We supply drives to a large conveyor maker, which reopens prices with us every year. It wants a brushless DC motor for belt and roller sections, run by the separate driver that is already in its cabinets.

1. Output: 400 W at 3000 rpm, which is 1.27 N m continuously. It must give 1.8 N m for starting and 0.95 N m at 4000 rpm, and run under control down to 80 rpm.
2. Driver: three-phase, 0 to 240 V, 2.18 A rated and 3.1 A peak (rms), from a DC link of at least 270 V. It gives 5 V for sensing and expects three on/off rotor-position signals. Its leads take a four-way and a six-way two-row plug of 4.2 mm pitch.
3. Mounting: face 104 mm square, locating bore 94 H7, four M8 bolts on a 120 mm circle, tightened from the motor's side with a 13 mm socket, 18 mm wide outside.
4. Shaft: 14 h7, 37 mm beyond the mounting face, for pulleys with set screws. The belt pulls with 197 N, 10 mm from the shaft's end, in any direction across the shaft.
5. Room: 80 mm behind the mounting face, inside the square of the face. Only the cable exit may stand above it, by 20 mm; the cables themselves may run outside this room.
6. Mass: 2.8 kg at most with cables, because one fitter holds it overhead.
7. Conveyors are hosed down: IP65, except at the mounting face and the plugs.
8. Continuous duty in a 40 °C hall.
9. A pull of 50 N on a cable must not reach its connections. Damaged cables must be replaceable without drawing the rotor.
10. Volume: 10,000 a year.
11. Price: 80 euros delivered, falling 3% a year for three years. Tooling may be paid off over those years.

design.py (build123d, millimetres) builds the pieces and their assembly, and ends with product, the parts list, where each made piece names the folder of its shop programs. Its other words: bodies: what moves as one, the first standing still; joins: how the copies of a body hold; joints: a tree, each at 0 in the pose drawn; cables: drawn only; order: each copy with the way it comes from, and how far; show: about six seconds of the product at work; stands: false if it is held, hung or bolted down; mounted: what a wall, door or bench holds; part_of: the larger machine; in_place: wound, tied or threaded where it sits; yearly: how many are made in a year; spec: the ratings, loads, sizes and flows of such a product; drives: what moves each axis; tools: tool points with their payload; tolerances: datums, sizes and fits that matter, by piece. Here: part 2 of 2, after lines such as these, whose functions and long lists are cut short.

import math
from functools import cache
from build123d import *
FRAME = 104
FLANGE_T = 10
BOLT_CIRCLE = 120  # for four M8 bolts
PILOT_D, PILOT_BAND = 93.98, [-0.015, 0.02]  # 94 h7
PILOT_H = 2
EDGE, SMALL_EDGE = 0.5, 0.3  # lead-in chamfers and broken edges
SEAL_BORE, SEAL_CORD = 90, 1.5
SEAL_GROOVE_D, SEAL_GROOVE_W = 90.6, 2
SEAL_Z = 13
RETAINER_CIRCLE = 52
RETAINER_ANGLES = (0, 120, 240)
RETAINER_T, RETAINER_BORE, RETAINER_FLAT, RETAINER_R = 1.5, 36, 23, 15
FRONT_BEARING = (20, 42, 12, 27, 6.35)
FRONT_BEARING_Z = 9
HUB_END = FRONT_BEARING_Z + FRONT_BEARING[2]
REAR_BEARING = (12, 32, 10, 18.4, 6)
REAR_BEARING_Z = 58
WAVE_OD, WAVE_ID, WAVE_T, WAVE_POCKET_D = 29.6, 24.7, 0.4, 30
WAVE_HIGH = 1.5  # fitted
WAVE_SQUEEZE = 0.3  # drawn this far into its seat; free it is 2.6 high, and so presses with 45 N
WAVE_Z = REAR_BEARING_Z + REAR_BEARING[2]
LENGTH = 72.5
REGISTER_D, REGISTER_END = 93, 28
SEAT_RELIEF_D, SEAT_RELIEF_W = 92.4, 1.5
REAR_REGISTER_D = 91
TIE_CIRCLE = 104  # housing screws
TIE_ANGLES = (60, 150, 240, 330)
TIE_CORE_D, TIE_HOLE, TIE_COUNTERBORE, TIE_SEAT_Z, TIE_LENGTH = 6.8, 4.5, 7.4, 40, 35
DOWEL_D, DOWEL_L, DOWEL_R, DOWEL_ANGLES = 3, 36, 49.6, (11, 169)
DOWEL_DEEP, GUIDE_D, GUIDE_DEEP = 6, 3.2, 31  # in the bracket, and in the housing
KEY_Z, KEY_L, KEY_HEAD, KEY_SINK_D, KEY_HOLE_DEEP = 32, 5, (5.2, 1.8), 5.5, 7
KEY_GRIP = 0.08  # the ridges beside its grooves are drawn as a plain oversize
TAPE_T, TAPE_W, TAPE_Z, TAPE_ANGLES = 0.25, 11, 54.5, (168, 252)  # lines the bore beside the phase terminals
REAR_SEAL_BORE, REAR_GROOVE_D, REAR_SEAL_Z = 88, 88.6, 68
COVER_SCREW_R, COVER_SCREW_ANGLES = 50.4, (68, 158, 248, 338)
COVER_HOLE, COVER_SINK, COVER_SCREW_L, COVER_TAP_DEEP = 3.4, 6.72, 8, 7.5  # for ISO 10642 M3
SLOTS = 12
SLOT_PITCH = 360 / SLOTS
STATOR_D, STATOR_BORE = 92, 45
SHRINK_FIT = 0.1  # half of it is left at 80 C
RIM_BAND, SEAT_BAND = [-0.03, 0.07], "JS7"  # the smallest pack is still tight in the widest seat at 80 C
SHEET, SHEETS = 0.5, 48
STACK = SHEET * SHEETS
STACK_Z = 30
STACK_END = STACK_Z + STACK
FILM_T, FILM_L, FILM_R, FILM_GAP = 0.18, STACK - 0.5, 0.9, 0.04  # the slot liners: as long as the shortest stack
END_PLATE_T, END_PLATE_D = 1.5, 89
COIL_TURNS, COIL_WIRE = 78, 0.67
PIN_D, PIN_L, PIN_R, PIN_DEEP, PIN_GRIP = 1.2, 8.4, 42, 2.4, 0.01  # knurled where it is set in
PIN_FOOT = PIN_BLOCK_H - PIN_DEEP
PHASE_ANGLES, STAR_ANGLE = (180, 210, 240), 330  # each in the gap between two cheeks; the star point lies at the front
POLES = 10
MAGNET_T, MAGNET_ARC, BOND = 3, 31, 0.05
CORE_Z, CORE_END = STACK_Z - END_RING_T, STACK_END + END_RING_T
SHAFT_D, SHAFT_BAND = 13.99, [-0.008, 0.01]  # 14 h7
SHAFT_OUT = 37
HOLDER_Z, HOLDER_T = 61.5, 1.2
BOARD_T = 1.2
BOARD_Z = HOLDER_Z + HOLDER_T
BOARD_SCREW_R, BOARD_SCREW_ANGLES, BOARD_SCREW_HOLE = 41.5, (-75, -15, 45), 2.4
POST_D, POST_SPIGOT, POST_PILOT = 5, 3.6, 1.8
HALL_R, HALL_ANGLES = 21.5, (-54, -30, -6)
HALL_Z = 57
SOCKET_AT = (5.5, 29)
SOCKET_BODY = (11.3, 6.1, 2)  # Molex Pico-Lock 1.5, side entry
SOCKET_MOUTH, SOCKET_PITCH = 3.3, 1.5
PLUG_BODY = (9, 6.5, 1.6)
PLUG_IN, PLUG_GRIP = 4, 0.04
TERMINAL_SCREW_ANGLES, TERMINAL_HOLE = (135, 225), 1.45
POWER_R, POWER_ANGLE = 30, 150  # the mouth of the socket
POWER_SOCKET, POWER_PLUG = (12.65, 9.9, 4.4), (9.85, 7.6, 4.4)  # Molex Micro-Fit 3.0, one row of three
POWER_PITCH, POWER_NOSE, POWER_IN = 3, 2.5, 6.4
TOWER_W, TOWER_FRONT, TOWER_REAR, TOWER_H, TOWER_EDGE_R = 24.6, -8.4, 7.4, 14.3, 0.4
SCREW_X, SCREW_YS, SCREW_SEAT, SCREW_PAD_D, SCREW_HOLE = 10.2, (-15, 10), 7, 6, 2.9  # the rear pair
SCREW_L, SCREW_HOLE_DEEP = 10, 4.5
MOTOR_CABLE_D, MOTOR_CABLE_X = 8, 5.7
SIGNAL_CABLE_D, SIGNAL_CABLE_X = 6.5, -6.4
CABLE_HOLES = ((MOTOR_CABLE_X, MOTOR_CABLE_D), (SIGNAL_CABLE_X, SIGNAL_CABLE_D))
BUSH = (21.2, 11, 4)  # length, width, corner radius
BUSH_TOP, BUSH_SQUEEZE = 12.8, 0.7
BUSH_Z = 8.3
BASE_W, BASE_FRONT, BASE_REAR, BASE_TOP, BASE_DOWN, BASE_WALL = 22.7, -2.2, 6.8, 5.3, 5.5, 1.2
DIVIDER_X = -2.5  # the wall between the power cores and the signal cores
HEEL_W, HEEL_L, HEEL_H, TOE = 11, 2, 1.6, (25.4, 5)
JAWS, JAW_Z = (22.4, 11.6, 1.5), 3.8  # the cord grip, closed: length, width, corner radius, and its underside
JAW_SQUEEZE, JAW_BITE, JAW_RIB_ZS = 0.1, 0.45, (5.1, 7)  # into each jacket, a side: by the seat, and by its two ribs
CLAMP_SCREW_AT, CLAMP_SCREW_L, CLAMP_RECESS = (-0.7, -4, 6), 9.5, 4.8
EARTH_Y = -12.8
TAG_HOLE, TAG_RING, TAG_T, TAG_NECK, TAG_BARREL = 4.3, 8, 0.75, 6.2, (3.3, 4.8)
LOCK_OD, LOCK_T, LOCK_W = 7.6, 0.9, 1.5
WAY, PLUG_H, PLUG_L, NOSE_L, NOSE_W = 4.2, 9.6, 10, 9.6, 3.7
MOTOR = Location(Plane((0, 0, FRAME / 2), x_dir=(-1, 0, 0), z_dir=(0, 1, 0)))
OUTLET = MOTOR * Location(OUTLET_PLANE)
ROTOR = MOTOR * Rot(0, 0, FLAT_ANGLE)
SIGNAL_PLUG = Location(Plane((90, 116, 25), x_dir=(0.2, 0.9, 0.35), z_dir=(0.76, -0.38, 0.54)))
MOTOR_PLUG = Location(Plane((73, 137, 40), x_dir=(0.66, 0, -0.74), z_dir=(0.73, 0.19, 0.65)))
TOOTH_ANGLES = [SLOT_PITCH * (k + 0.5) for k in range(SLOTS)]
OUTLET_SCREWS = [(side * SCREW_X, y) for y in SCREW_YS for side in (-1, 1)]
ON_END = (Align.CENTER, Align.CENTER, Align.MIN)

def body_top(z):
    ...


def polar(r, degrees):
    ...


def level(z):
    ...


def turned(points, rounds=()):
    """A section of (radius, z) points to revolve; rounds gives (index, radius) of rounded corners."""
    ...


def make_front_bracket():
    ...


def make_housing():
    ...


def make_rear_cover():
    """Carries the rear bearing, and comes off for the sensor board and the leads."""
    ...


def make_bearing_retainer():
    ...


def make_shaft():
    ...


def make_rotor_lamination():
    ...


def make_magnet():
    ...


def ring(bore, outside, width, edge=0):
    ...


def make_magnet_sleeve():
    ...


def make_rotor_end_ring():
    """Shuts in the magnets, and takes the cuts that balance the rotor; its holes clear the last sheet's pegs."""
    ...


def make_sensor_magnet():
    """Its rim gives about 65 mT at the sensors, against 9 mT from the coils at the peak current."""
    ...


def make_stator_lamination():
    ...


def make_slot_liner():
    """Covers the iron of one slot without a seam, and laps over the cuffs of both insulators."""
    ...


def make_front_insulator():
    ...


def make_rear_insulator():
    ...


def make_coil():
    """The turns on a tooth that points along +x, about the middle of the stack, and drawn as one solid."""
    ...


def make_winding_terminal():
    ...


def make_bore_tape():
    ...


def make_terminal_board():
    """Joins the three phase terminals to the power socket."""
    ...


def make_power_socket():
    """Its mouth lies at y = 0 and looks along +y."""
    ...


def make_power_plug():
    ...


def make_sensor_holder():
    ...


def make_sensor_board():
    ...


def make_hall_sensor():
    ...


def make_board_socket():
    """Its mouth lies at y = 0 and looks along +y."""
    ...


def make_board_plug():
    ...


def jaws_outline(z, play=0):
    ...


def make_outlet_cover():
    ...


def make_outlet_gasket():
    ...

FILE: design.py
def make_cable_bush():
    with BuildPart() as bush:
        with BuildSketch():
            RectangleRounded(*BUSH)
            for x, d in CABLE_HOLES:
                with Locations((x, 0)):
                    Circle(d / 2, mode=Mode.SUBTRACT)
        extrude(amount=BUSH_TOP + BUSH_SQUEEZE - BUSH_Z)
    return bush.part


def base_outline(inset=0):
    with BuildSketch() as outline:
        with Locations((0, (BASE_FRONT + BASE_REAR) / 2)):
            RectangleRounded(BASE_W - 2 * inset, BASE_REAR - BASE_FRONT - 2 * inset, 1.8 - inset)
    return outline.sketch


def base_outside():
    with BuildPart() as outside:
        extrude(base_outline(), amount=BASE_TOP, taper=1)
        extrude(jaws_outline(JAW_Z), amount=BUSH_Z - JAW_Z, taper=0.6)
        for y, width, reach in ((BASE_REAR, HEEL_W, HEEL_L), (0, *TOE)):  # feet that bear on the housing behind and beside the window
            with BuildSketch():
                with Locations((0, y)):
                    RectangleRounded(width, 2 * reach, 0.8)
            extrude(amount=HEEL_H, taper=1)
        split(bisect_by=Plane.XZ, keep=Keep.BOTTOM)
        extrude(base_outline(), amount=-BASE_DOWN, taper=1)
    return outside.part


def base_room():
    """Two ducts through the window: one for the power cores and one for the signal cores."""
    with BuildSketch() as ducts:
        add(base_outline(BASE_WALL))
        with Locations((DIVIDER_X, 0)):
            Rectangle(BASE_WALL, BASE_W, mode=Mode.SUBTRACT)
    with BuildPart() as room:
        extrude(ducts.sketch, amount=JAW_Z, taper=1)
        extrude(ducts.sketch, amount=-BASE_DOWN, taper=-1)
    return room.part


def jacket_seats():
    """The two bores of the closed cord grip, each with two ribs that bite into its jacket."""
    with BuildPart() as seats:
        for x, d in CABLE_HOLES:
            seat, crest = d / 2 - JAW_SQUEEZE, d / 2 - JAW_BITE
            ribs = [p for z in JAW_RIB_ZS for p in ((seat, z - 0.6), (crest, z - 0.25), (crest, z + 0.25), (seat, z + 0.6))]
            with BuildPart(mode=Mode.PRIVATE) as bore:
                revolve(turned([(0, JAW_Z), (seat, JAW_Z), *ribs, (seat, BUSH_Z), (0, BUSH_Z)]), Axis.Z)
            with Locations((x, 0)):
                add(bore.part)
    return seats.part


def clamp_hole(d, start, end):
    """A cored hole on the clamp screw's axis, which narrows from y = start to y = end."""
    with BuildPart() as hole:
        with BuildSketch(Plane.XZ.offset(-start)):
            with Locations((CLAMP_SCREW_AT[0], CLAMP_SCREW_AT[2])):
                Circle(d / 2)
        extrude(amount=start - end, taper=0.5)
    return hole.part


def make_outlet_base():
    """Lines the window, is the fixed jaw of the cord grip, and carries the bush."""
    with BuildPart() as base:
        add(base_outside())
        add(base_room(), mode=Mode.SUBTRACT)
        add(jacket_seats(), mode=Mode.SUBTRACT)
        add(clamp_hole(POST_PILOT, 0, JAWS[1] / 2), mode=Mode.SUBTRACT)
    return base.part


def make_cable_clamp():
    """The loose jaw of the cord grip. It stands on three legs, of which the middle one carries the base's dividing wall on."""
    x, seat, z = CLAMP_SCREW_AT
    with BuildPart() as clamp:
        with BuildSketch(Plane.XZ) as face:
            Rectangle(JAWS[0], BUSH_Z, align=(Align.CENTER, Align.MIN))
            Rectangle(BASE_W - 2 * BASE_WALL - 0.6, JAW_Z, align=(Align.CENTER, Align.MIN), mode=Mode.SUBTRACT)
            with Locations((DIVIDER_X, 0)):
                Rectangle(BASE_WALL, JAW_Z, align=(Align.CENTER, Align.MIN))
        extrude(face.sketch, amount=JAWS[1] / 2, taper=0.5)
        extrude(jaws_outline(0), amount=BUSH_Z, mode=Mode.INTERSECT)
        add(jacket_seats(), mode=Mode.SUBTRACT)
        with BuildSketch(Plane.XZ.offset(-seat)) as recess:
            with Locations((x, z)):
                Rectangle(CLAMP_RECESS, 2 * BUSH_Z)
        extrude(recess.sketch, amount=JAWS[1] / 2, taper=-5, mode=Mode.SUBTRACT)
        add(clamp_hole(BOARD_SCREW_HOLE, 0, seat), mode=Mode.SUBTRACT)
    return clamp.part


# ---------------------------------------------------------------- standard parts

def plug_ways(count):
    return [((k - (count - 1) / 2) * WAY, y) for y in (WAY / 2, -WAY / 2) for k in range(count)]


def cable_plug(count):
    """Two rows of count ways; the wires enter at z = 0, and the latch lies at +y."""
    with BuildPart() as plug:
        Box((count - 2) * WAY + PLUG_H, PLUG_H, PLUG_L, align=ON_END)
        with BuildSketch(level(PLUG_L)) as noses:
            for k, place in enumerate(plug_ways(count)):
                with Locations(place):
                    RectangleRounded(NOSE_W, NOSE_W, 1 if k % 2 else 0.2)  # keyed
                    Rectangle(1.8, 1.8, mode=Mode.SUBTRACT)
        extrude(amount=NOSE_L)
        with BuildSketch():
            with Locations(*plug_ways(count)):
                Rectangle(3.2, 3.2)
        extrude(amount=3, mode=Mode.SUBTRACT)
        top = PLUG_H / 2
        with BuildSketch(Plane.YZ):
            Polygon((top, 7), (top + 1.8, 7), (top + 2.6, 1), (top + 3.6, 1), (top + 3, 8), (top + 3, 16), (top + 1, 14.5), (top + 1, 13.5), (top + 2, 13.5), (top + 2, 9), (top, 9), align=None)
        extrude(amount=1.7, both=True)
    return plug.part


def make_signal_plug():
    return cable_plug(3)


def make_motor_plug():
    return cable_plug(2)


def inner_ring(bearing):
    bore, outside, width, shoulder, ball = bearing
    with BuildPart() as part:
        add(ring(bore, shoulder, width, 0.4))
        with Locations((0, 0, width / 2)):
            Torus((bore + outside) / 4, ball / 2 + 0.02, mode=Mode.SUBTRACT)
    return part.part


def outer_ring(bearing):
    """The outer ring; its shields, cage and balls are drawn as one solid with it."""
    bore, outside, width, shoulder, ball = bearing
    r, lip, gap = outside / 2, (bore + outside - shoulder) / 2, shoulder / 2 + 0.1
    half = [(gap, 0.4), (lip, 0.4), (lip, 0), (r - 0.5, 0), (r, 0.5)]
    with BuildPart() as part:
        revolve(turned(half + [(x, width - z) for x, z in half[::-1]]), Axis.Z)
        with Locations((0, 0, width / 2)):
            Torus((bore + outside) / 4, ball / 2)
    return part.part


def make_wave_washer():
    wave = (WAVE_HIGH + WAVE_SQUEEZE - WAVE_T) / 2
    inner, outer = (Edge.make_spline([(*polar(d / 2, a), wave + wave * math.cos(math.radians(3 * a))) for a in range(0, 360, 10)], periodic=True) for d in (WAVE_ID, WAVE_OD))
    with BuildPart() as washer:
        extrude(Face.make_surface_from_curves(inner, outer), amount=WAVE_T, dir=(0, 0, 1))
    return washer.part


def make_housing_seal():
    with BuildPart() as seal:
        Torus((SEAL_GROOVE_D + REGISTER_D) / 4, SEAL_CORD / 2)
    return seal.part


def make_cover_seal():
    with BuildPart() as seal:
        Torus((REAR_GROOVE_D + REAR_REGISTER_D) / 4, SEAL_CORD / 2)
    return seal.part


def make_cover_screw():
    r, head = 1.5, COVER_SINK / 2
    with BuildPart() as part:
        revolve(turned([(0, 0), (0, -COVER_SCREW_L), (r - SMALL_EDGE, -COVER_SCREW_L), (r, SMALL_EDGE - COVER_SCREW_L), (r, r - head), (head, 0)]), Axis.Z)
        with BuildSketch() as socket:
            RegularPolygon(1, 6, major_radius=False)
        extrude(socket.sketch, amount=-1.2, mode=Mode.SUBTRACT)
    return part.part


def screw(d, length, head_d, head_h, dome=0, key=0, point=0.12):
    """A screw whose head bears at z = 0: with a hexagon socket of size key, or else a cross recess."""
    top = head_d / 2 - (dome or 0.1 * d)
    with BuildPart() as part:
        with BuildSketch(Plane.XZ):
            with BuildLine():
                shoulder = (head_d / 2, 0.25 * head_h if dome else head_h - 0.1 * d)
                Polyline((top, head_h), (0, head_h), (0, -length), (d / 2 - min(point, 0.4) * d, -length), (d / 2, point * d - length), (d / 2, 0), (head_d / 2, 0), shoulder)
                RadiusArc(shoulder, (top, head_h), -1.1 * math.dist(shoulder, (top, head_h)))
            make_face()
        revolve(axis=Axis.Z)
        with BuildSketch(level(head_h)):
            if key:
                RegularPolygon(key / 2, 6, major_radius=False)
            else:
                Rectangle(d, 0.25 * d)
                Rectangle(0.25 * d, d)
        extrude(amount=-0.55 * head_h, mode=Mode.SUBTRACT)
    return part.part


def make_dowel():
    with BuildPart() as pin:
        Cylinder(DOWEL_D / 2, DOWEL_L, align=ON_END)
        chamfer(pin.edges().filter_by(GeomType.CIRCLE), SMALL_EDGE)
    return pin.part


def make_stator_pin():
    """Its head bears at z = 0."""
    with BuildPart() as pin:
        Cylinder((DOWEL_D + KEY_GRIP) / 2, KEY_L, align=ON_END)
        chamfer(pin.edges().group_by(Axis.Z)[-1], SMALL_EDGE)
        Cylinder(KEY_HEAD[0] / 2, KEY_HEAD[1], align=(Align.CENTER, Align.CENTER, Align.MAX))
        fillet(pin.edges().group_by(Axis.Z)[0], KEY_HEAD[1] - SMALL_EDGE)
    return pin.part


def make_earth_tag():
    """A crimped ring terminal; the core leaves along +x."""
    barrel, long = TAG_BARREL
    with BuildPart() as tag:
        with BuildSketch():
            Circle(TAG_RING / 2)
            Rectangle(TAG_NECK + 0.5, barrel + 0.4, align=(Align.MIN, Align.CENTER))
            Circle(TAG_HOLE / 2, mode=Mode.SUBTRACT)
        extrude(amount=TAG_T)
        with BuildSketch(Plane.YZ.offset(TAG_NECK)):
            with Locations((0, barrel / 2 + 0.05)):
                Circle(barrel / 2)
                Circle(barrel / 2 - TAG_T, mode=Mode.SUBTRACT)
        extrude(amount=long)
    return tag.part


def make_lock_washer():
    with BuildPart() as washer:
        add(ring(LOCK_OD - 2 * LOCK_W, LOCK_OD, LOCK_T))
        with Locations(Location((LOCK_OD / 2, 0, LOCK_T / 2), (30, 0, 0))):
            Box(LOCK_OD / 2, 0.3, 4 * LOCK_T, mode=Mode.SUBTRACT)
    return washer.part


def around(r, angle, z):
    """A place in the motor, with its x axis pointing outward."""
    return MOTOR * Rot(0, 0, angle) * Pos(r, 0, z)


BOARD_PORT = MOTOR * Pos(SOCKET_AT[0], SOCKET_AT[1] + SOCKET_MOUTH, BOARD_Z + BOARD_T)
POWER_PORT = around(POWER_R, POWER_ANGLE, HOLDER_Z + BOARD_T) * Rot(0, 0, 180)
EARTH = OUTLET * Pos(0, EARTH_Y, 0) * Rot(0, 0, 90)
KEY_SEAT = body_top(KEY_Z - DOWEL_D) - KEY_HEAD[1] - 0.3 * (KEY_SINK_D - KEY_HEAD[0])  # the head's rim meets the drill's cone

if __name__ == "__main__":
    stator_lamination, rotor_lamination = make_stator_lamination(), make_rotor_lamination()
    coil, magnet, terminal, hall_sensor = make_coil(), make_magnet(), make_winding_terminal(), make_hall_sensor()
    slot_liner = make_slot_liner()
    housing_screw = screw(4, TIE_LENGTH, 7, 4, key=3)
    retainer_screw = screw(3, 8, 5.7, 1.65, dome=1.6, key=2)
    board_screw = screw(2.2, 6.5, 4.2, 1.8, dome=0.8, point=0.8)
    outlet_screw = screw(2.5, SCREW_L, 5, 2.1, dome=1.1)
    cover_screw = make_cover_screw()
    assembly = Compound(children=[
        MOTOR * make_housing(),  # Housing-1
        MOTOR * make_front_bracket(),  # Front bracket-1
        MOTOR * Pos(0, 0, SEAL_Z) * make_housing_seal(),  # Housing seal-1
        *[around(DOWEL_R, a, FLANGE_T - DOWEL_DEEP) * make_dowel() for a in DOWEL_ANGLES],  # Dowel
        MOTOR * Location((0, -KEY_SEAT, KEY_Z), (-90, 0, 0)) * make_stator_pin(),  # Stator pin-1
        around(0, TAPE_ANGLES[0], 0) * make_bore_tape(),  # Bore tape-1
        MOTOR * make_rear_cover(),  # Rear cover-1
        MOTOR * Pos(0, 0, REAR_SEAL_Z) * make_cover_seal(),  # Cover seal-1
        *[around(COVER_SCREW_R, a, LENGTH) * cover_screw for a in COVER_SCREW_ANGLES],  # Cover screw
        *[around(TIE_CIRCLE / 2, a, TIE_SEAT_Z) * housing_screw for a in TIE_ANGLES],  # Housing screw
        MOTOR * Pos(0, 0, FRONT_BEARING_Z) * outer_ring(FRONT_BEARING),  # Front bearing outer ring-1
        ROTOR * Pos(0, 0, FRONT_BEARING_Z) * inner_ring(FRONT_BEARING),  # Front bearing inner ring-1
        MOTOR * Pos(0, 0, HUB_END) * make_bearing_retainer(),  # Bearing retainer-1
        *[around(RETAINER_CIRCLE / 2, a, HUB_END + RETAINER_T) * retainer_screw for a in RETAINER_ANGLES],  # Retainer screw
        MOTOR * Pos(0, 0, REAR_BEARING_Z) * outer_ring(REAR_BEARING),  # Rear bearing outer ring-1
        ROTOR * Pos(0, 0, REAR_BEARING_Z) * inner_ring(REAR_BEARING),  # Rear bearing inner ring-1
        MOTOR * Pos(0, 0, WAVE_Z) * make_wave_washer(),  # Wave washer-1
        ROTOR * make_shaft(),  # Shaft-1
        *[ROTOR * Pos(0, 0, STACK_Z + k * SHEET) * rotor_lamination for k in range(SHEETS)],  # Rotor lamination
        *[ROTOR * Rot(0, 0, k * 360 / POLES - MAGNET_ARC / 2) * Pos(0, 0, STACK_Z) * magnet for k in range(POLES)],  # Magnet
        ROTOR * Pos(0, 0, STACK_Z) * make_magnet_sleeve(),  # Magnet sleeve-1
        *[ROTOR * Pos(0, 0, z) * make_rotor_end_ring() for z in (CORE_Z, STACK_END)],  # Rotor end ring
        ROTOR * Pos(0, 0, CORE_END) * make_sensor_magnet(),  # Sensor magnet-1
        *[MOTOR * Pos(0, 0, STACK_Z + k * SHEET) * stator_lamination for k in range(SHEETS)],  # Stator lamination
        *[around(0, k * SLOT_PITCH, STACK_Z + (STACK - FILM_L) / 2) * slot_liner for k in range(SLOTS)],  # Slot liner
        MOTOR * Location((0, 0, STACK_Z), (180, 0, 0)) * make_front_insulator(),  # Front insulator-1
        MOTOR * Pos(0, 0, STACK_END) * make_rear_insulator(),  # Rear insulator-1
        *[around(0, a, STACK_Z + STACK / 2) * coil for a in TOOTH_ANGLES],  # Coil
        *[around(PIN_R, a, STACK_END + PIN_FOOT) * terminal for a in PHASE_ANGLES],  # Winding terminal
        around(PIN_R, STAR_ANGLE, STACK_Z - PIN_FOOT) * Rot(180, 0, 0) * terminal,  # Winding terminal-4
        MOTOR * Pos(0, 0, HOLDER_Z) * make_terminal_board(),  # Terminal board-1
        POWER_PORT * make_power_socket(),  # Power socket-1
        POWER_PORT * make_power_plug(),  # Power plug-1
        MOTOR * Pos(0, 0, HOLDER_Z) * make_sensor_holder(),  # Sensor holder-1
        MOTOR * Pos(0, 0, BOARD_Z) * make_sensor_board(),  # Sensor board-1
        *[around(HALL_R, a, HALL_Z) * hall_sensor for a in HALL_ANGLES],  # Hall sensor
        *[around(BOARD_SCREW_R, a, BOARD_Z + BOARD_T) * board_screw for a in BOARD_SCREW_ANGLES],  # Board screw
        *[around(BOARD_SCREW_R, a, HOLDER_Z + BOARD_T) * board_screw for a in TERMINAL_SCREW_ANGLES],  # Board screw
        BOARD_PORT * make_board_socket(),  # Board socket-1
        BOARD_PORT * make_board_plug(),  # Board plug-1
        EARTH * make_earth_tag(),  # Earth tag-1
        EARTH * Pos(0, 0, TAG_T) * make_lock_washer(),  # Lock washer-1
        EARTH * Pos(0, 0, TAG_T + LOCK_T) * screw(4, 6, 8, 3.1, dome=1.6),  # Earth screw-1
        OUTLET * make_outlet_gasket(),  # Outlet gasket-1
        OUTLET * make_outlet_base(),  # Outlet base-1
        OUTLET * make_cable_clamp(),  # Cable clamp-1
        OUTLET * Location(CLAMP_SCREW_AT, (90, 0, 0)) * screw(2.2, CLAMP_SCREW_L, 4.2, 1.8, dome=0.8, point=0.8),  # Clamp screw-1
        OUTLET * Pos(0, 0, BUSH_Z) * make_cable_bush(),  # Cable bush-1
        OUTLET * make_outlet_cover(),  # Outlet cover-1
        *[OUTLET * Pos(x, y, SCREW_SEAT) * outlet_screw for x, y in OUTLET_SCREWS],  # Outlet screw
        MOTOR_PLUG * make_motor_plug(),  # Motor plug-1
        SIGNAL_PLUG * make_signal_plug(),  # Signal plug-1
    ])


def copies(piece, count):
    return [f"{piece}-{k + 1}" for k in range(count)]


def bought(name, material, finish, grams, **more):
    return {"bought": name, "material": material, "finish": finish, "grams": grams, **more}


def cable(d, finish, points, first=None, last=None):
    """A cable of the fixed body through points; first and last are its directions at the ends."""
    points = [Vector(p) for p in points]
    steps = [(b - a).normalized() for a, b in zip(points, points[1:])]
    ways = [first or steps[0], *(a + b for a, b in zip(steps, steps[1:])), last or steps[-1]]
    return {"d": d, "finish": finish, "through": [["stator", [round(v, 2) for v in p], [round(v, 3) for v in Vector(w).normalized()]] for p, w in zip(points, ways)]}


def spot(frame, *point):
    return (frame * Pos(*point)).position


def way(frame, *direction):
    return spot(frame, *direction) - frame.position


UP = way(OUTLET, 0, 0, 1)
STRIPPED = 22  # length of bare cores behind a plug
MOTOR_JACKET_END, SIGNAL_JACKET_END = spot(MOTOR_PLUG, 0, 0, -STRIPPED), Vector(78, 118, 19)
MOTOR_LOOP = [(5, 55, 126), (0, 48, 138), (-10.5, 40, 147), (-26, 31, 151.5), (-43, 23, 146), (-57, 17, 132), (-67, 13, 111), (-74, 13, 86), (-77, 19, 61), (-77, 33, 40), (-73, 55, 22), (-65, 78, 8), (-40, 103, 4), (0, 120, 4), (35, 127, 10)]
SIGNAL_LOOP = [(-8, 56, 124), (-14, 53, 131), (-28, 48, 136), (-45, 45, 130), (-61, 44, 113), (-76, 46, 89), (-86, 52, 60), (-91, 64, 35), (-88, 82, 16), (-79, 98, 7), (-68, 108, 3.5), (-35, 128, 3.5), (10, 138, 4), (50, 129, 12)]
MOTOR_CORE_D, SIGNAL_CORE_D, SLEEVE_D = 1.8, 1.1, 3.6
# The ways of the cores inside, in the motor's frame
PHASE_WAYS = [
    [(-5.2, 46.5, 61.2), (-6.8, 41, 64), (-13.6, 35.1, 65.2), (-17.2, 26.6, 64.9)],
    [(-6.7, 46.8, 60), (-9.9, 41, 63.1), (-15.4, 36.4, 65.1), (-19.6, 27.8, 64.8)],
    [(-8.7, 46.7, 61.4), (-11.2, 42.1, 61.8), (-16.9, 37.4, 64.5), (-21.8, 29, 64.9)],
]
EARTH_LOOP = [(-2.7, 46.2, 60.1), (-4.2, 43, 61.2), (-8.8, 39.9, 62.1), (-13.7, 34.6, 62.3), (-12.9, 29.6, 62.5),
              (-8.8, 27.4, 62.8), (-4.6, 29.3, 63.1), (-2.9, 36.7, 63.1), (-3, 40.8, 62.1), (-0.6, 50.9, 60)]
SLEEVE_WAY = [(6.4, 46.9, 60.2), (6.2, 43.3, 61.6), (6.2, 40.2, 63.6)]


def jacket(d, x, loop, end, last):
    return cable(d, "black rubber", [spot(OUTLET, x, 0, JAW_Z), spot(OUTLET, x, 0, TOWER_H), *loop, end], UP, last)


def plug_cores(plug, count, colours, d, start, first):
    """The cores between a jacket's end and its plug."""
    ahead = way(plug, 0, 0, 1)
    return [cable(d, f"{colour} plastic", [start + way(plug, 0.42 * x * d / 1.8, 0.42 * y * d / 1.8, 0) * 1.2, spot(plug, x, y, 3)], first, ahead) for colour, (x, y) in zip(colours, plug_ways(count))]


def phase_leads():
    """From the jacket down the power duct to the plug on the terminal board, about 40 long."""
    ends = zip((1, 0, -1), ((-1, 1), (1, -1), (1, 1)), PHASE_WAYS, ("blue", "purple", "grey"))
    return [cable(MOTOR_CORE_D, f"{colour} plastic", [spot(OUTLET, MOTOR_CABLE_X + x, y, JAW_Z), *[spot(MOTOR, *p) for p in points], spot(POWER_PORT, k * POWER_PITCH, POWER_PLUG[1], POWER_PLUG[2] / 2)], -UP, way(POWER_PORT, 0, -1, 0))
            for k, (x, y), points, colour in ends]


def earth_lead():
    """The longest core, about 70: it hangs in a loop behind the coils and comes back up to its ring, so that it is the last to come taut."""
    points = [spot(OUTLET, MOTOR_CABLE_X - 1, -1, JAW_Z), *[spot(MOTOR, *p) for p in EARTH_LOOP], spot(EARTH, TAG_NECK + TAG_BARREL[1], 0, TAG_BARREL[0] / 2)]
    return cable(MOTOR_CORE_D, "green plastic", points, -UP, way(EARTH, -1, 0, 0))


def sensor_leads():
    """The five cores run down the signal duct in a 4 kV glass-silicone sleeve, and fan out to their plug."""
    points = [spot(OUTLET, SIGNAL_CABLE_X, 0, JAW_Z), *[spot(MOTOR, *p) for p in SLEEVE_WAY]]
    ahead = (points[-1] - points[-2]).normalized()
    ends = zip(range(-2, 3), ("yellow", "green", "brown", "grey", "orange"))
    cores = [cable(SIGNAL_CORE_D, f"{colour} plastic", [points[-1] + way(MOTOR, k * 0.55, 0, 0.45 if k % 2 else -0.45), spot(BOARD_PORT, k * SOCKET_PITCH, PLUG_BODY[1] - PLUG_IN, SOCKET_BODY[2] / 2)], ahead, way(BOARD_PORT, 0, -1, 0))
             for k, colour in ends]
    return [cable(SLEEVE_D, "white plastic", points, -UP, ahead), *cores]


def winding_wire(points):
    return cable(COIL_WIRE, "copper", [spot(MOTOR, *polar(r, a), z) for r, a, z in points])


def coil_end(tooth, side, z):
    """From a coil's shoulder out through the gap between two cheeks, as (radius, angle, z)."""
    return [(37.5, tooth + side * 9, z), (40.3, tooth + side * 13, z)]


def round_the_rim(start, end, z, r=PIN_R):
    count = max(2, round(abs(end - start) / 15))
    return [(r, start + (end - start) * k / count, z) for k in range(count + 1)]

def winding_links():
    """Each phase is two pairs of neighbouring coils in series, from its terminal at the rear to the star point at the front.

    By their teeth, with the sense of winding as a sign: U -135, +105, -285, +315; V +195, -165, -15, +345; W +225, -255, +75, -45.
    """
    front, rear = STACK_Z - END_PLATE_T, STACK_END + END_PLATE_T
    low = rear + 3
    starts = [winding_wire([*coil_end(135, 1, low), *round_the_rim(156, PHASE_ANGLES[0], low)]),
              *[winding_wire([*coil_end(pin - SLOT_PITCH / 2, 1, low), (PIN_R, pin, low)]) for pin in PHASE_ANGLES[1:]]]
    pairs = [winding_wire([(37, a + 9, front - 3.5), (37, a + 15, front - 3.8), (37, a + 21, front - 3.5)]) for a in (45, 105, 165, 225, 285, 345)]
    crossings = [winding_wire([*coil_end(a, side, front - h), *round_the_rim(a + side * 22, b - side * 22, front - h), *coil_end(b, -side, front - h)[::-1]])
                 for a, b, side, h in ((105, 285, 1, 1), (165, 15, -1, 2), (255, 75, -1, 3))]
    ends = [*[winding_wire([*coil_end(STAR_ANGLE - side * SLOT_PITCH / 2, side, front - h), (PIN_R, STAR_ANGLE, front - h)]) for side, h in ((1, 2.8), (-1, 4.2))],
            winding_wire([*coil_end(45, -1, front - 3), *round_the_rim(23, -7, front - 3), (PIN_R, STAR_ANGLE, front - 5.6)])]
    return [*starts, *pairs, *crossings, *ends]


MOTOR_WAY, SIGNAL_WAY = way(MOTOR_PLUG, 0, 0, 1), Vector(0.88, -0.4, 0.28)
STATOR_SHEETS, ROTOR_SHEETS = copies("Stator lamination", SHEETS), copies("Rotor lamination", SHEETS)
COILS, MAGNETS, TERMINALS, HALLS = copies("Coil", SLOTS), copies("Magnet", POLES), copies("Winding terminal", 4), copies("Hall sensor", 3)
END_RINGS, DOWELS, BOARD_SCREWS = copies("Rotor end ring", 2), copies("Dowel", 2), copies("Board screw", 5)
FRONT, REAR, ABOVE, OUTLET_AHEAD = [0, -1, 0], [0, 1, 0], list(UP), list(way(OUTLET, 0, -1, 0))

product = {
    "name": "Brushless DC motor, 400 W, 104 mm flange, round shaft",
    "yearly": 10000,
    "pieces": {
        "Housing": {"folder": "housing", "material": "aluminium A380", "finish": "#3d4550 paint"},  # joint faces and the earth seat are masked
        "Front bracket": {"folder": "front_bracket", "material": "aluminium A380", "finish": "#26272b paint"},  # its mounting face is bare metal
        "Rear cover": {"folder": "rear_cover", "material": "aluminium A380", "finish": "#3d4550 paint"},
        "Bearing retainer": {"folder": "bearing_retainer", "material": "steel DC01", "finish": "zinc steel"},
        "Shaft": {"folder": "shaft", "material": "steel C45", "finish": "steel"},
        "Rotor lamination": {"folder": "rotor_lamination", "material": "electrical steel M400-50A", "finish": "steel"},
        "Rotor end ring": {"folder": "rotor_end_ring", "material": "brass C260", "finish": "brass"},
        "Magnet sleeve": {"folder": "magnet_sleeve", "material": "stainless steel 304", "finish": "stainless steel"},
        "Stator lamination": {"folder": "stator_lamination", "material": "electrical steel M400-50A", "finish": "steel"},
        "Front insulator": {"folder": "front_insulator", "material": "PBT-GF30 V0", "finish": "black plastic"},
        "Rear insulator": {"folder": "rear_insulator", "material": "PBT-GF30 V0", "finish": "black plastic"},
        "Winding terminal": {"folder": "winding_terminal", "material": "brass C260", "finish": "tin"},
        "Sensor holder": {"folder": "sensor_holder", "material": "PBT-GF30 V0", "finish": "white plastic"},
        "Sensor board": {"folder": "sensor_board", "material": "FR4", "finish": "green"},
        "Terminal board": {"folder": "terminal_board", "material": "FR4", "finish": "green"},
        "Outlet cover": {"folder": "outlet_cover", "material": "PBT-GF30 V0", "finish": "black plastic"},
        "Outlet base": {"folder": "outlet_base", "material": "PBT-GF30 V0", "finish": "black plastic"},
        "Cable clamp": {"folder": "cable_clamp", "material": "PBT-GF30 V0", "finish": "black plastic"},
        "Outlet gasket": {"folder": "outlet_gasket", "material": "rubber NBR", "finish": "black rubber"},
        "Cable bush": {"folder": "cable_bush", "material": "rubber NBR", "finish": "black rubber"},
        "Coil": bought(f"enamelled copper winding wire {COIL_WIRE} mm, class F, {COIL_TURNS} turns, impregnated with class F varnish", "copper", "copper", 20),
        "Slot liner": bought(f"slot insulating film DMD {FILM_T} x {FILM_L} off the roll, class F, 7 kV", "polyester", "white plastic", 0.25, flexible=True),
        "Magnet": bought("neodymium arc magnet N38SH, R18.6 x 3 x 24, 31 degrees", "neodymium", "nickel", 5.9),
        "Sensor magnet": bought("moulded neodymium ring magnet 38 x 16 x 5.2, PPS-bonded, 0.55 T, 10 poles on the rim, 150 C", "bonded neodymium", "dark grey", 14.5),
        "Hall sensor": bought("Hall latch AH3762Q, SIP-3, 3 to 28 V, 3 mA", "epoxy", "black plastic", 0.12),
        "Board socket": bought("Pico-Lock 1.5 board socket 504050-0591, 5 ways, 150 V 3 A, 105 C", "nylon", "black plastic", 0.2),
        "Power socket": bought("Micro-Fit 3.0 board socket 43650-0310, 3 ways, 600 V 8.5 A, 105 C", "LCP", "black plastic", 0.9),
        # The crimp contacts in the four plugs are left undrawn
        "Board plug": bought("Pico-Lock 1.5 crimp plug 504051-0501, 5 ways, 150 V 3 A, 105 C", "nylon", "black plastic", 0.15),
        "Power plug": bought("Micro-Fit 3.0 crimp plug 43645-0300, 3 ways, 600 V 8.5 A, 105 C", "polyester", "black plastic", 0.6),
        "Motor plug": bought("Mini-Fit Jr. crimp plug 5557-04R, 4 ways, 600 V 9 A", "nylon", "#f6efd8 plastic", 2),
        "Signal plug": bought("Mini-Fit Jr. crimp plug 5557-06R, 6 ways, 600 V 9 A", "nylon", "#f6ebe0 plastic", 2.8),
        "Front bearing outer ring": {"bought": "BEARING 6004"},
        "Front bearing inner ring": {"bought": "BEARING 6004"},
        "Rear bearing outer ring": {"bought": "BEARING 6201"},
        "Rear bearing inner ring": {"bought": "BEARING 6201"},
        "Wave washer": bought("wave spring washer for bearing 6200, 29.6 x 24.7 x 0.4, 2.6 high free, 45 N at 1.5", "spring steel", "bright steel", 0.656, flexible=True),
        "Housing seal": {"bought": f"ORING {SEAL_BORE}x{SEAL_CORD}", "material": "rubber NBR"},
        "Cover seal": {"bought": f"ORING {REAR_SEAL_BORE}x{SEAL_CORD}", "material": "rubber NBR"},
        "Stator pin": bought(f"round-head grooved pin {DOWEL_D} x {KEY_L}, ISO 8746", "stainless steel", "stainless steel", 0.54),
        "Bore tape": bought(f"self-adhesive glass-cloth insulating tape {TAPE_T} x {TAPE_W}, class H, 3 kV", "glass cloth", "white plastic", 0.25, flexible=True),
        "Dowel": {"bought": f"ISO2338 {DOWEL_D}x{DOWEL_L}"},
        # The screws of housing, cover, retainer and outlet carry a locking patch, which their names leave out
        "Cover screw": {"bought": f"ISO10642 M3x{COVER_SCREW_L}"},
        "Housing screw": {"bought": f"ISO4762 M4x{TIE_LENGTH}"},
        "Retainer screw": {"bought": "ISO7380 M3x8"},
        "Board screw": {"bought": "TAPPING 2.2x6.5"},
        "Clamp screw": {"bought": f"TAPPING 2.2x{CLAMP_SCREW_L}"},
        "Outlet screw": {"bought": f"ISO7045 M2.5x{SCREW_L}", "finish": "blackened steel"},
        "Earth screw": {"bought": "ISO7045 M4x6"},
        "Lock washer": bought("spring lock washer M4, DIN 127 B, 4.1 x 7.6 x 0.9", "zinc steel", "zinc steel", 0.186),
        "Earth tag": bought("bare crimp ring terminal M4, 0.5-1.5 mm2", "copper, tinned", "tin", 0.56),
    },
    "bodies": {
        "stator": ["Housing-1"],
        "rotor": ["Shaft-1", *ROTOR_SHEETS, *END_RINGS, *MAGNETS, "Magnet sleeve-1", "Sensor magnet-1", "Front bearing inner ring-1", "Rear bearing inner ring-1"],
    },
    "joins": [
        # The stator is shrunk into the warm housing, not pressed, and its last three laminations lie over the relief
        *[[sheet, "Housing-1", "press"] for sheet in STATOR_SHEETS[:-round(SEAT_RELIEF_W / SHEET)]],
        *[[a, b, "press"] for pack in (STATOR_SHEETS, ROTOR_SHEETS) for a, b in zip(pack, pack[1:])],  # the interlocks
        *[[coil, f"{end} insulator-1", "tie"] for coil in COILS for end in ("Front", "Rear")],
        *[[pin, "Rear insulator-1", "press"] for pin in TERMINALS[:3]],
        [TERMINALS[3], "Front insulator-1", "press"],
        *[[part, "Terminal board-1", "solder"] for part in (*TERMINALS[:3], "Power socket-1")],
        ["Power plug-1", "Power socket-1", "snap"],
        ["Bore tape-1", "Housing-1", "glue"],
        *[[hall, "Sensor holder-1", "glue"] for hall in HALLS],
        *[[hall, "Sensor board-1", "solder"] for hall in HALLS],
        ["Board socket-1", "Sensor board-1", "solder"],
        ["Board plug-1", "Board socket-1", "press"],
        *[[dowel, "Front bracket-1", "press"] for dowel in DOWELS],
        ["Stator pin-1", "Housing-1", "press"],  # with sealant under its head
        ["Front bearing outer ring-1", "Front bracket-1", "press"],
        *[[sheet, "Shaft-1", "press"] for sheet in ROTOR_SHEETS],
        [END_RINGS[0], ROTOR_SHEETS[0], "glue"],
        [END_RINGS[1], ROTOR_SHEETS[-1], "glue"],
        # The magnets drive the core through its nibs and an epoxy bed on all 48 laminations; only their other bonds are listed
        *[[magnet, other, "glue"] for magnet in MAGNETS for other in ("Magnet sleeve-1", END_RINGS[0])],
        ["Sensor magnet-1", "Shaft-1", "glue"],
        ["Front bearing inner ring-1", "Shaft-1", "press"],
        ["Rear bearing inner ring-1", "Shaft-1", "press"],
    ],
    "joints": [{"name": "shaft", "type": "hinge", "on": "stator", "moves": "rotor", "at": [0, FRONT_BEARING_Z, FRAME / 2], "axis": FRONT}],
    # 1.27 N m holds up to 3000 rpm, and falls to 0.95 at the top speed of 4000
    "drives": [{"joint": "shaft", "by": ["Coil-1", "Magnet-1"], "rated": 1.27, "peak": 1.8, "speed": 4000 * 6, "brake": False}],
    "tools": [{"on": "Shaft-1", "at": [0, 10 - SHAFT_OUT, FRAME / 2], "payload_kg": 20}],
    # Motor supply: from the separate driver, 0 to 240 V three-phase, 2.18 A rated and 3.1 A peak (both rms), through the motor plug (9 A)
    #   and three 0.75 mm2 cores to the power plug (8.5 A), and over the terminal board to the terminals U, V and W;
    #   the fourth core earths the housing by a crimped ring at its own screw.
    # Sensor supply: 5 V, 20 mA from the driver, through the signal plug and two cores to the sensor board;
    #   three more cores take the Hall signals back to the driver's inputs. They have a duct, a sleeve and a board of their own.
    # The cord grip in the outlet holds both jackets against pull, push and twist.
    # There is no brake or fan. The stop input and the overload cut-out are the driver's, which cuts all three phases.
    "cables": [
        jacket(MOTOR_CABLE_D, MOTOR_CABLE_X, MOTOR_LOOP, MOTOR_JACKET_END, MOTOR_WAY),
        jacket(SIGNAL_CABLE_D, SIGNAL_CABLE_X, SIGNAL_LOOP, SIGNAL_JACKET_END, SIGNAL_WAY),
        *plug_cores(MOTOR_PLUG, 2, ("blue", "purple", "grey", "green"), MOTOR_CORE_D, MOTOR_JACKET_END, MOTOR_WAY),
        *plug_cores(SIGNAL_PLUG, 3, ("orange", "brown", "yellow", "green", "grey"), SIGNAL_CORE_D, SIGNAL_JACKET_END, SIGNAL_WAY),
        *phase_leads(), earth_lead(), *sensor_leads(), *winding_links(),
    ],
    "order": [
        # Both packs leave their dies counted and interlocked, and are handled as one piece each
        *[{"group": name, "steps": [{"put": pack[:1]}, *[{"put": [sheet], "from": REAR, "travel": 5} for sheet in pack[1:]]]}
          for name, pack in (("stator pack", STATOR_SHEETS), ("rotor pack", ROTOR_SHEETS))],
        {"group": "terminals", "steps": [
            {"put": ["Terminal board-1"]},
            {"put": ["Power socket-1"], "from": REAR, "travel": 6},
        ]},
        {"group": "stator", "steps": [
            {"put": ["@stator pack"]},
            {"put": copies("Slot liner", SLOTS), "from": REAR, "travel": 26},  # cut and creased by the machine that inserts them
            {"put": ["Front insulator-1"], "from": FRONT, "travel": 10},
            {"put": ["Rear insulator-1"], "from": REAR, "travel": 10},
            {"put": TERMINALS[:3], "from": REAR, "travel": 10},
            {"put": TERMINALS[3:], "from": FRONT, "travel": 10},
            {"put": COILS, "in_place": "wound"},  # their ends are fused to the terminals; then the stator is varnished and baked
            {"put": ["@terminals"], "from": REAR, "travel": 6},
            {"put": BOARD_SCREWS[3:], "from": REAR, "travel": 10},  # then the three terminals are soldered, in the open
        ]},
        {"group": "sensors", "steps": [
            {"put": ["Sensor holder-1"]},
            {"put": HALLS, "from": REAR, "travel": 12},
            {"put": ["Sensor board-1"], "from": REAR, "travel": 6},
            {"put": ["Board socket-1"], "from": REAR, "travel": 6},
        ]},
        {"group": "rotor", "steps": [
            {"put": ["Shaft-1"]},
            {"put": END_RINGS[:1], "from": REAR, "travel": 40},
            {"put": ["@rotor pack"], "from": REAR, "travel": 40},
            {"put": MAGNETS, "from": REAR, "travel": 40},
            {"put": ["Magnet sleeve-1"], "from": REAR, "travel": 40},
            {"put": END_RINGS[1:], "from": REAR, "travel": 16},
            {"put": ["Sensor magnet-1"], "from": REAR, "travel": 16},  # magnetised in place with the main poles, so in line with them
            {"put": ["Rear bearing inner ring-1", "Rear bearing outer ring-1"], "from": REAR, "travel": 12},
        ]},
        {"group": "front end", "steps": [
            {"put": ["Front bracket-1"]},
            {"put": DOWELS, "from": REAR, "travel": 14},
            {"put": ["Housing seal-1"], "from": REAR, "travel": 12},
            {"put": ["Front bearing inner ring-1", "Front bearing outer ring-1"], "from": REAR, "travel": 14},
            {"put": ["Bearing retainer-1"], "from": REAR, "travel": 5},
            {"put": copies("Retainer screw", 3), "from": REAR, "travel": 12},
            {"put": ["@rotor"], "from": REAR, "travel": 65},  # the inner ring is backed through the shaft opening
        ]},
        {"group": "rear end", "steps": [
            {"put": ["Rear cover-1"]},
            {"put": ["Cover seal-1"], "from": FRONT, "travel": 14},
            {"put": ["Wave washer-1"], "from": FRONT, "travel": 14},
        ]},
        {"group": "cord grip", "steps": [
            {"put": ["Outlet base-1"]},
            {"put": ["Cable clamp-1"], "from": OUTLET_AHEAD, "travel": 8},  # over both jackets
            {"put": ["Clamp screw-1"], "from": OUTLET_AHEAD, "travel": 12},
        ]},
        {"put": ["Housing-1"]},
        {"put": ["Bore tape-1"], "path": [list(way(MOTOR, *polar(-2, PHASE_ANGLES[1]), 0)), [0, 18, 0]]},
        {"put": ["Stator pin-1"], "from": [0, 0, -1], "travel": 10},
        {"put": ["@stator"], "from": FRONT, "travel": 62},
        {"put": ["@front end"], "from": FRONT, "travel": 62},
        {"put": copies("Housing screw", 4), "from": REAR, "travel": 70},
        {"put": ["@sensors"], "from": REAR, "travel": 18},
        {"put": BOARD_SCREWS[:3], "from": REAR, "travel": 14},
        {"put": ["@cord grip"], "from": ABOVE, "travel": 12},
        {"put": ["Earth tag-1"], "path": [list(way(OUTLET, 0, -5, 0)), list(6 * UP)]},  # crimped to its core beforehand
        {"put": ["Lock washer-1"], "from": ABOVE, "travel": 5},
        {"put": ["Earth screw-1"], "from": ABOVE, "travel": 10},
        # Gasket, bush and cover are strung on the cables before the contacts are crimped
        {"put": ["Outlet gasket-1"], "from": ABOVE, "travel": 10},
        {"put": ["Cable bush-1"], "from": ABOVE, "travel": 5},
        {"put": ["Outlet cover-1"], "from": ABOVE, "travel": 16},
        {"put": copies("Outlet screw", 4), "from": ABOVE, "travel": 20},
        # The crimped contacts have come through the window, and click into their plugs at the open rear
        {"put": ["Board plug-1"], "path": [[0, 0, PLUG_IN + 0.5], [0, 12, 0]]},
        {"put": ["Power plug-1"], "path": [list(way(POWER_PORT, 0, POWER_IN + 0.5, 0)), [0, 12, 0]]},
        {"put": ["@rear end"], "from": REAR, "travel": 16},
        {"put": copies("Cover screw", 4), "from": REAR, "travel": 12},
        {"put": ["Motor plug-1", "Signal plug-1"], "from": REAR, "travel": 20},
    ],
    "show": [
        {"move": {"shaft": 180}, "seconds": 1.5},
        {"move": {"shaft": 1440}, "seconds": 2.5, "steady": True},
        {"move": {"shaft": 0}, "seconds": 2.5},
    ],
    "tolerances": {
        "Stator lamination": {"features": [{"at": [(STATOR_D + SHRINK_FIT) / 2, 0, SHEET / 2], "size": RIM_BAND}]},
        "Housing": {"features": [{"at": [STATOR_D / 2, 0, STACK_Z + STACK / 2], "size": SEAT_BAND}]},
        "Front bracket": {"features": [{"at": [PILOT_D / 2, 0, -PILOT_H / 2], "size": PILOT_BAND}]},
        "Shaft": {"features": [{"at": [-SHAFT_D / 2, 0, -SHAFT_OUT / 2], "size": SHAFT_BAND}]},
    },
    "stands": False,
    "mounted": ["Front bracket-1"],
    "part_of": "conveyor",
    "spec": {
        "grams": 2400,  # an estimate, with the cables
        "volts": 240, "watts": 400,
        "ip": 65,  # but for the mounting face and the plugs
        "mates": [["Front bracket-1", f"PCD {BOLT_CIRCLE}"]],
        "loads": [{"on": "Shaft-1", "newtons": 197, "way": [0, 0, -1], "at": [0, 10 - SHAFT_OUT, FRAME / 2]}, {"joint": "shaft", "newton_metres": 1.8}],
    },
}
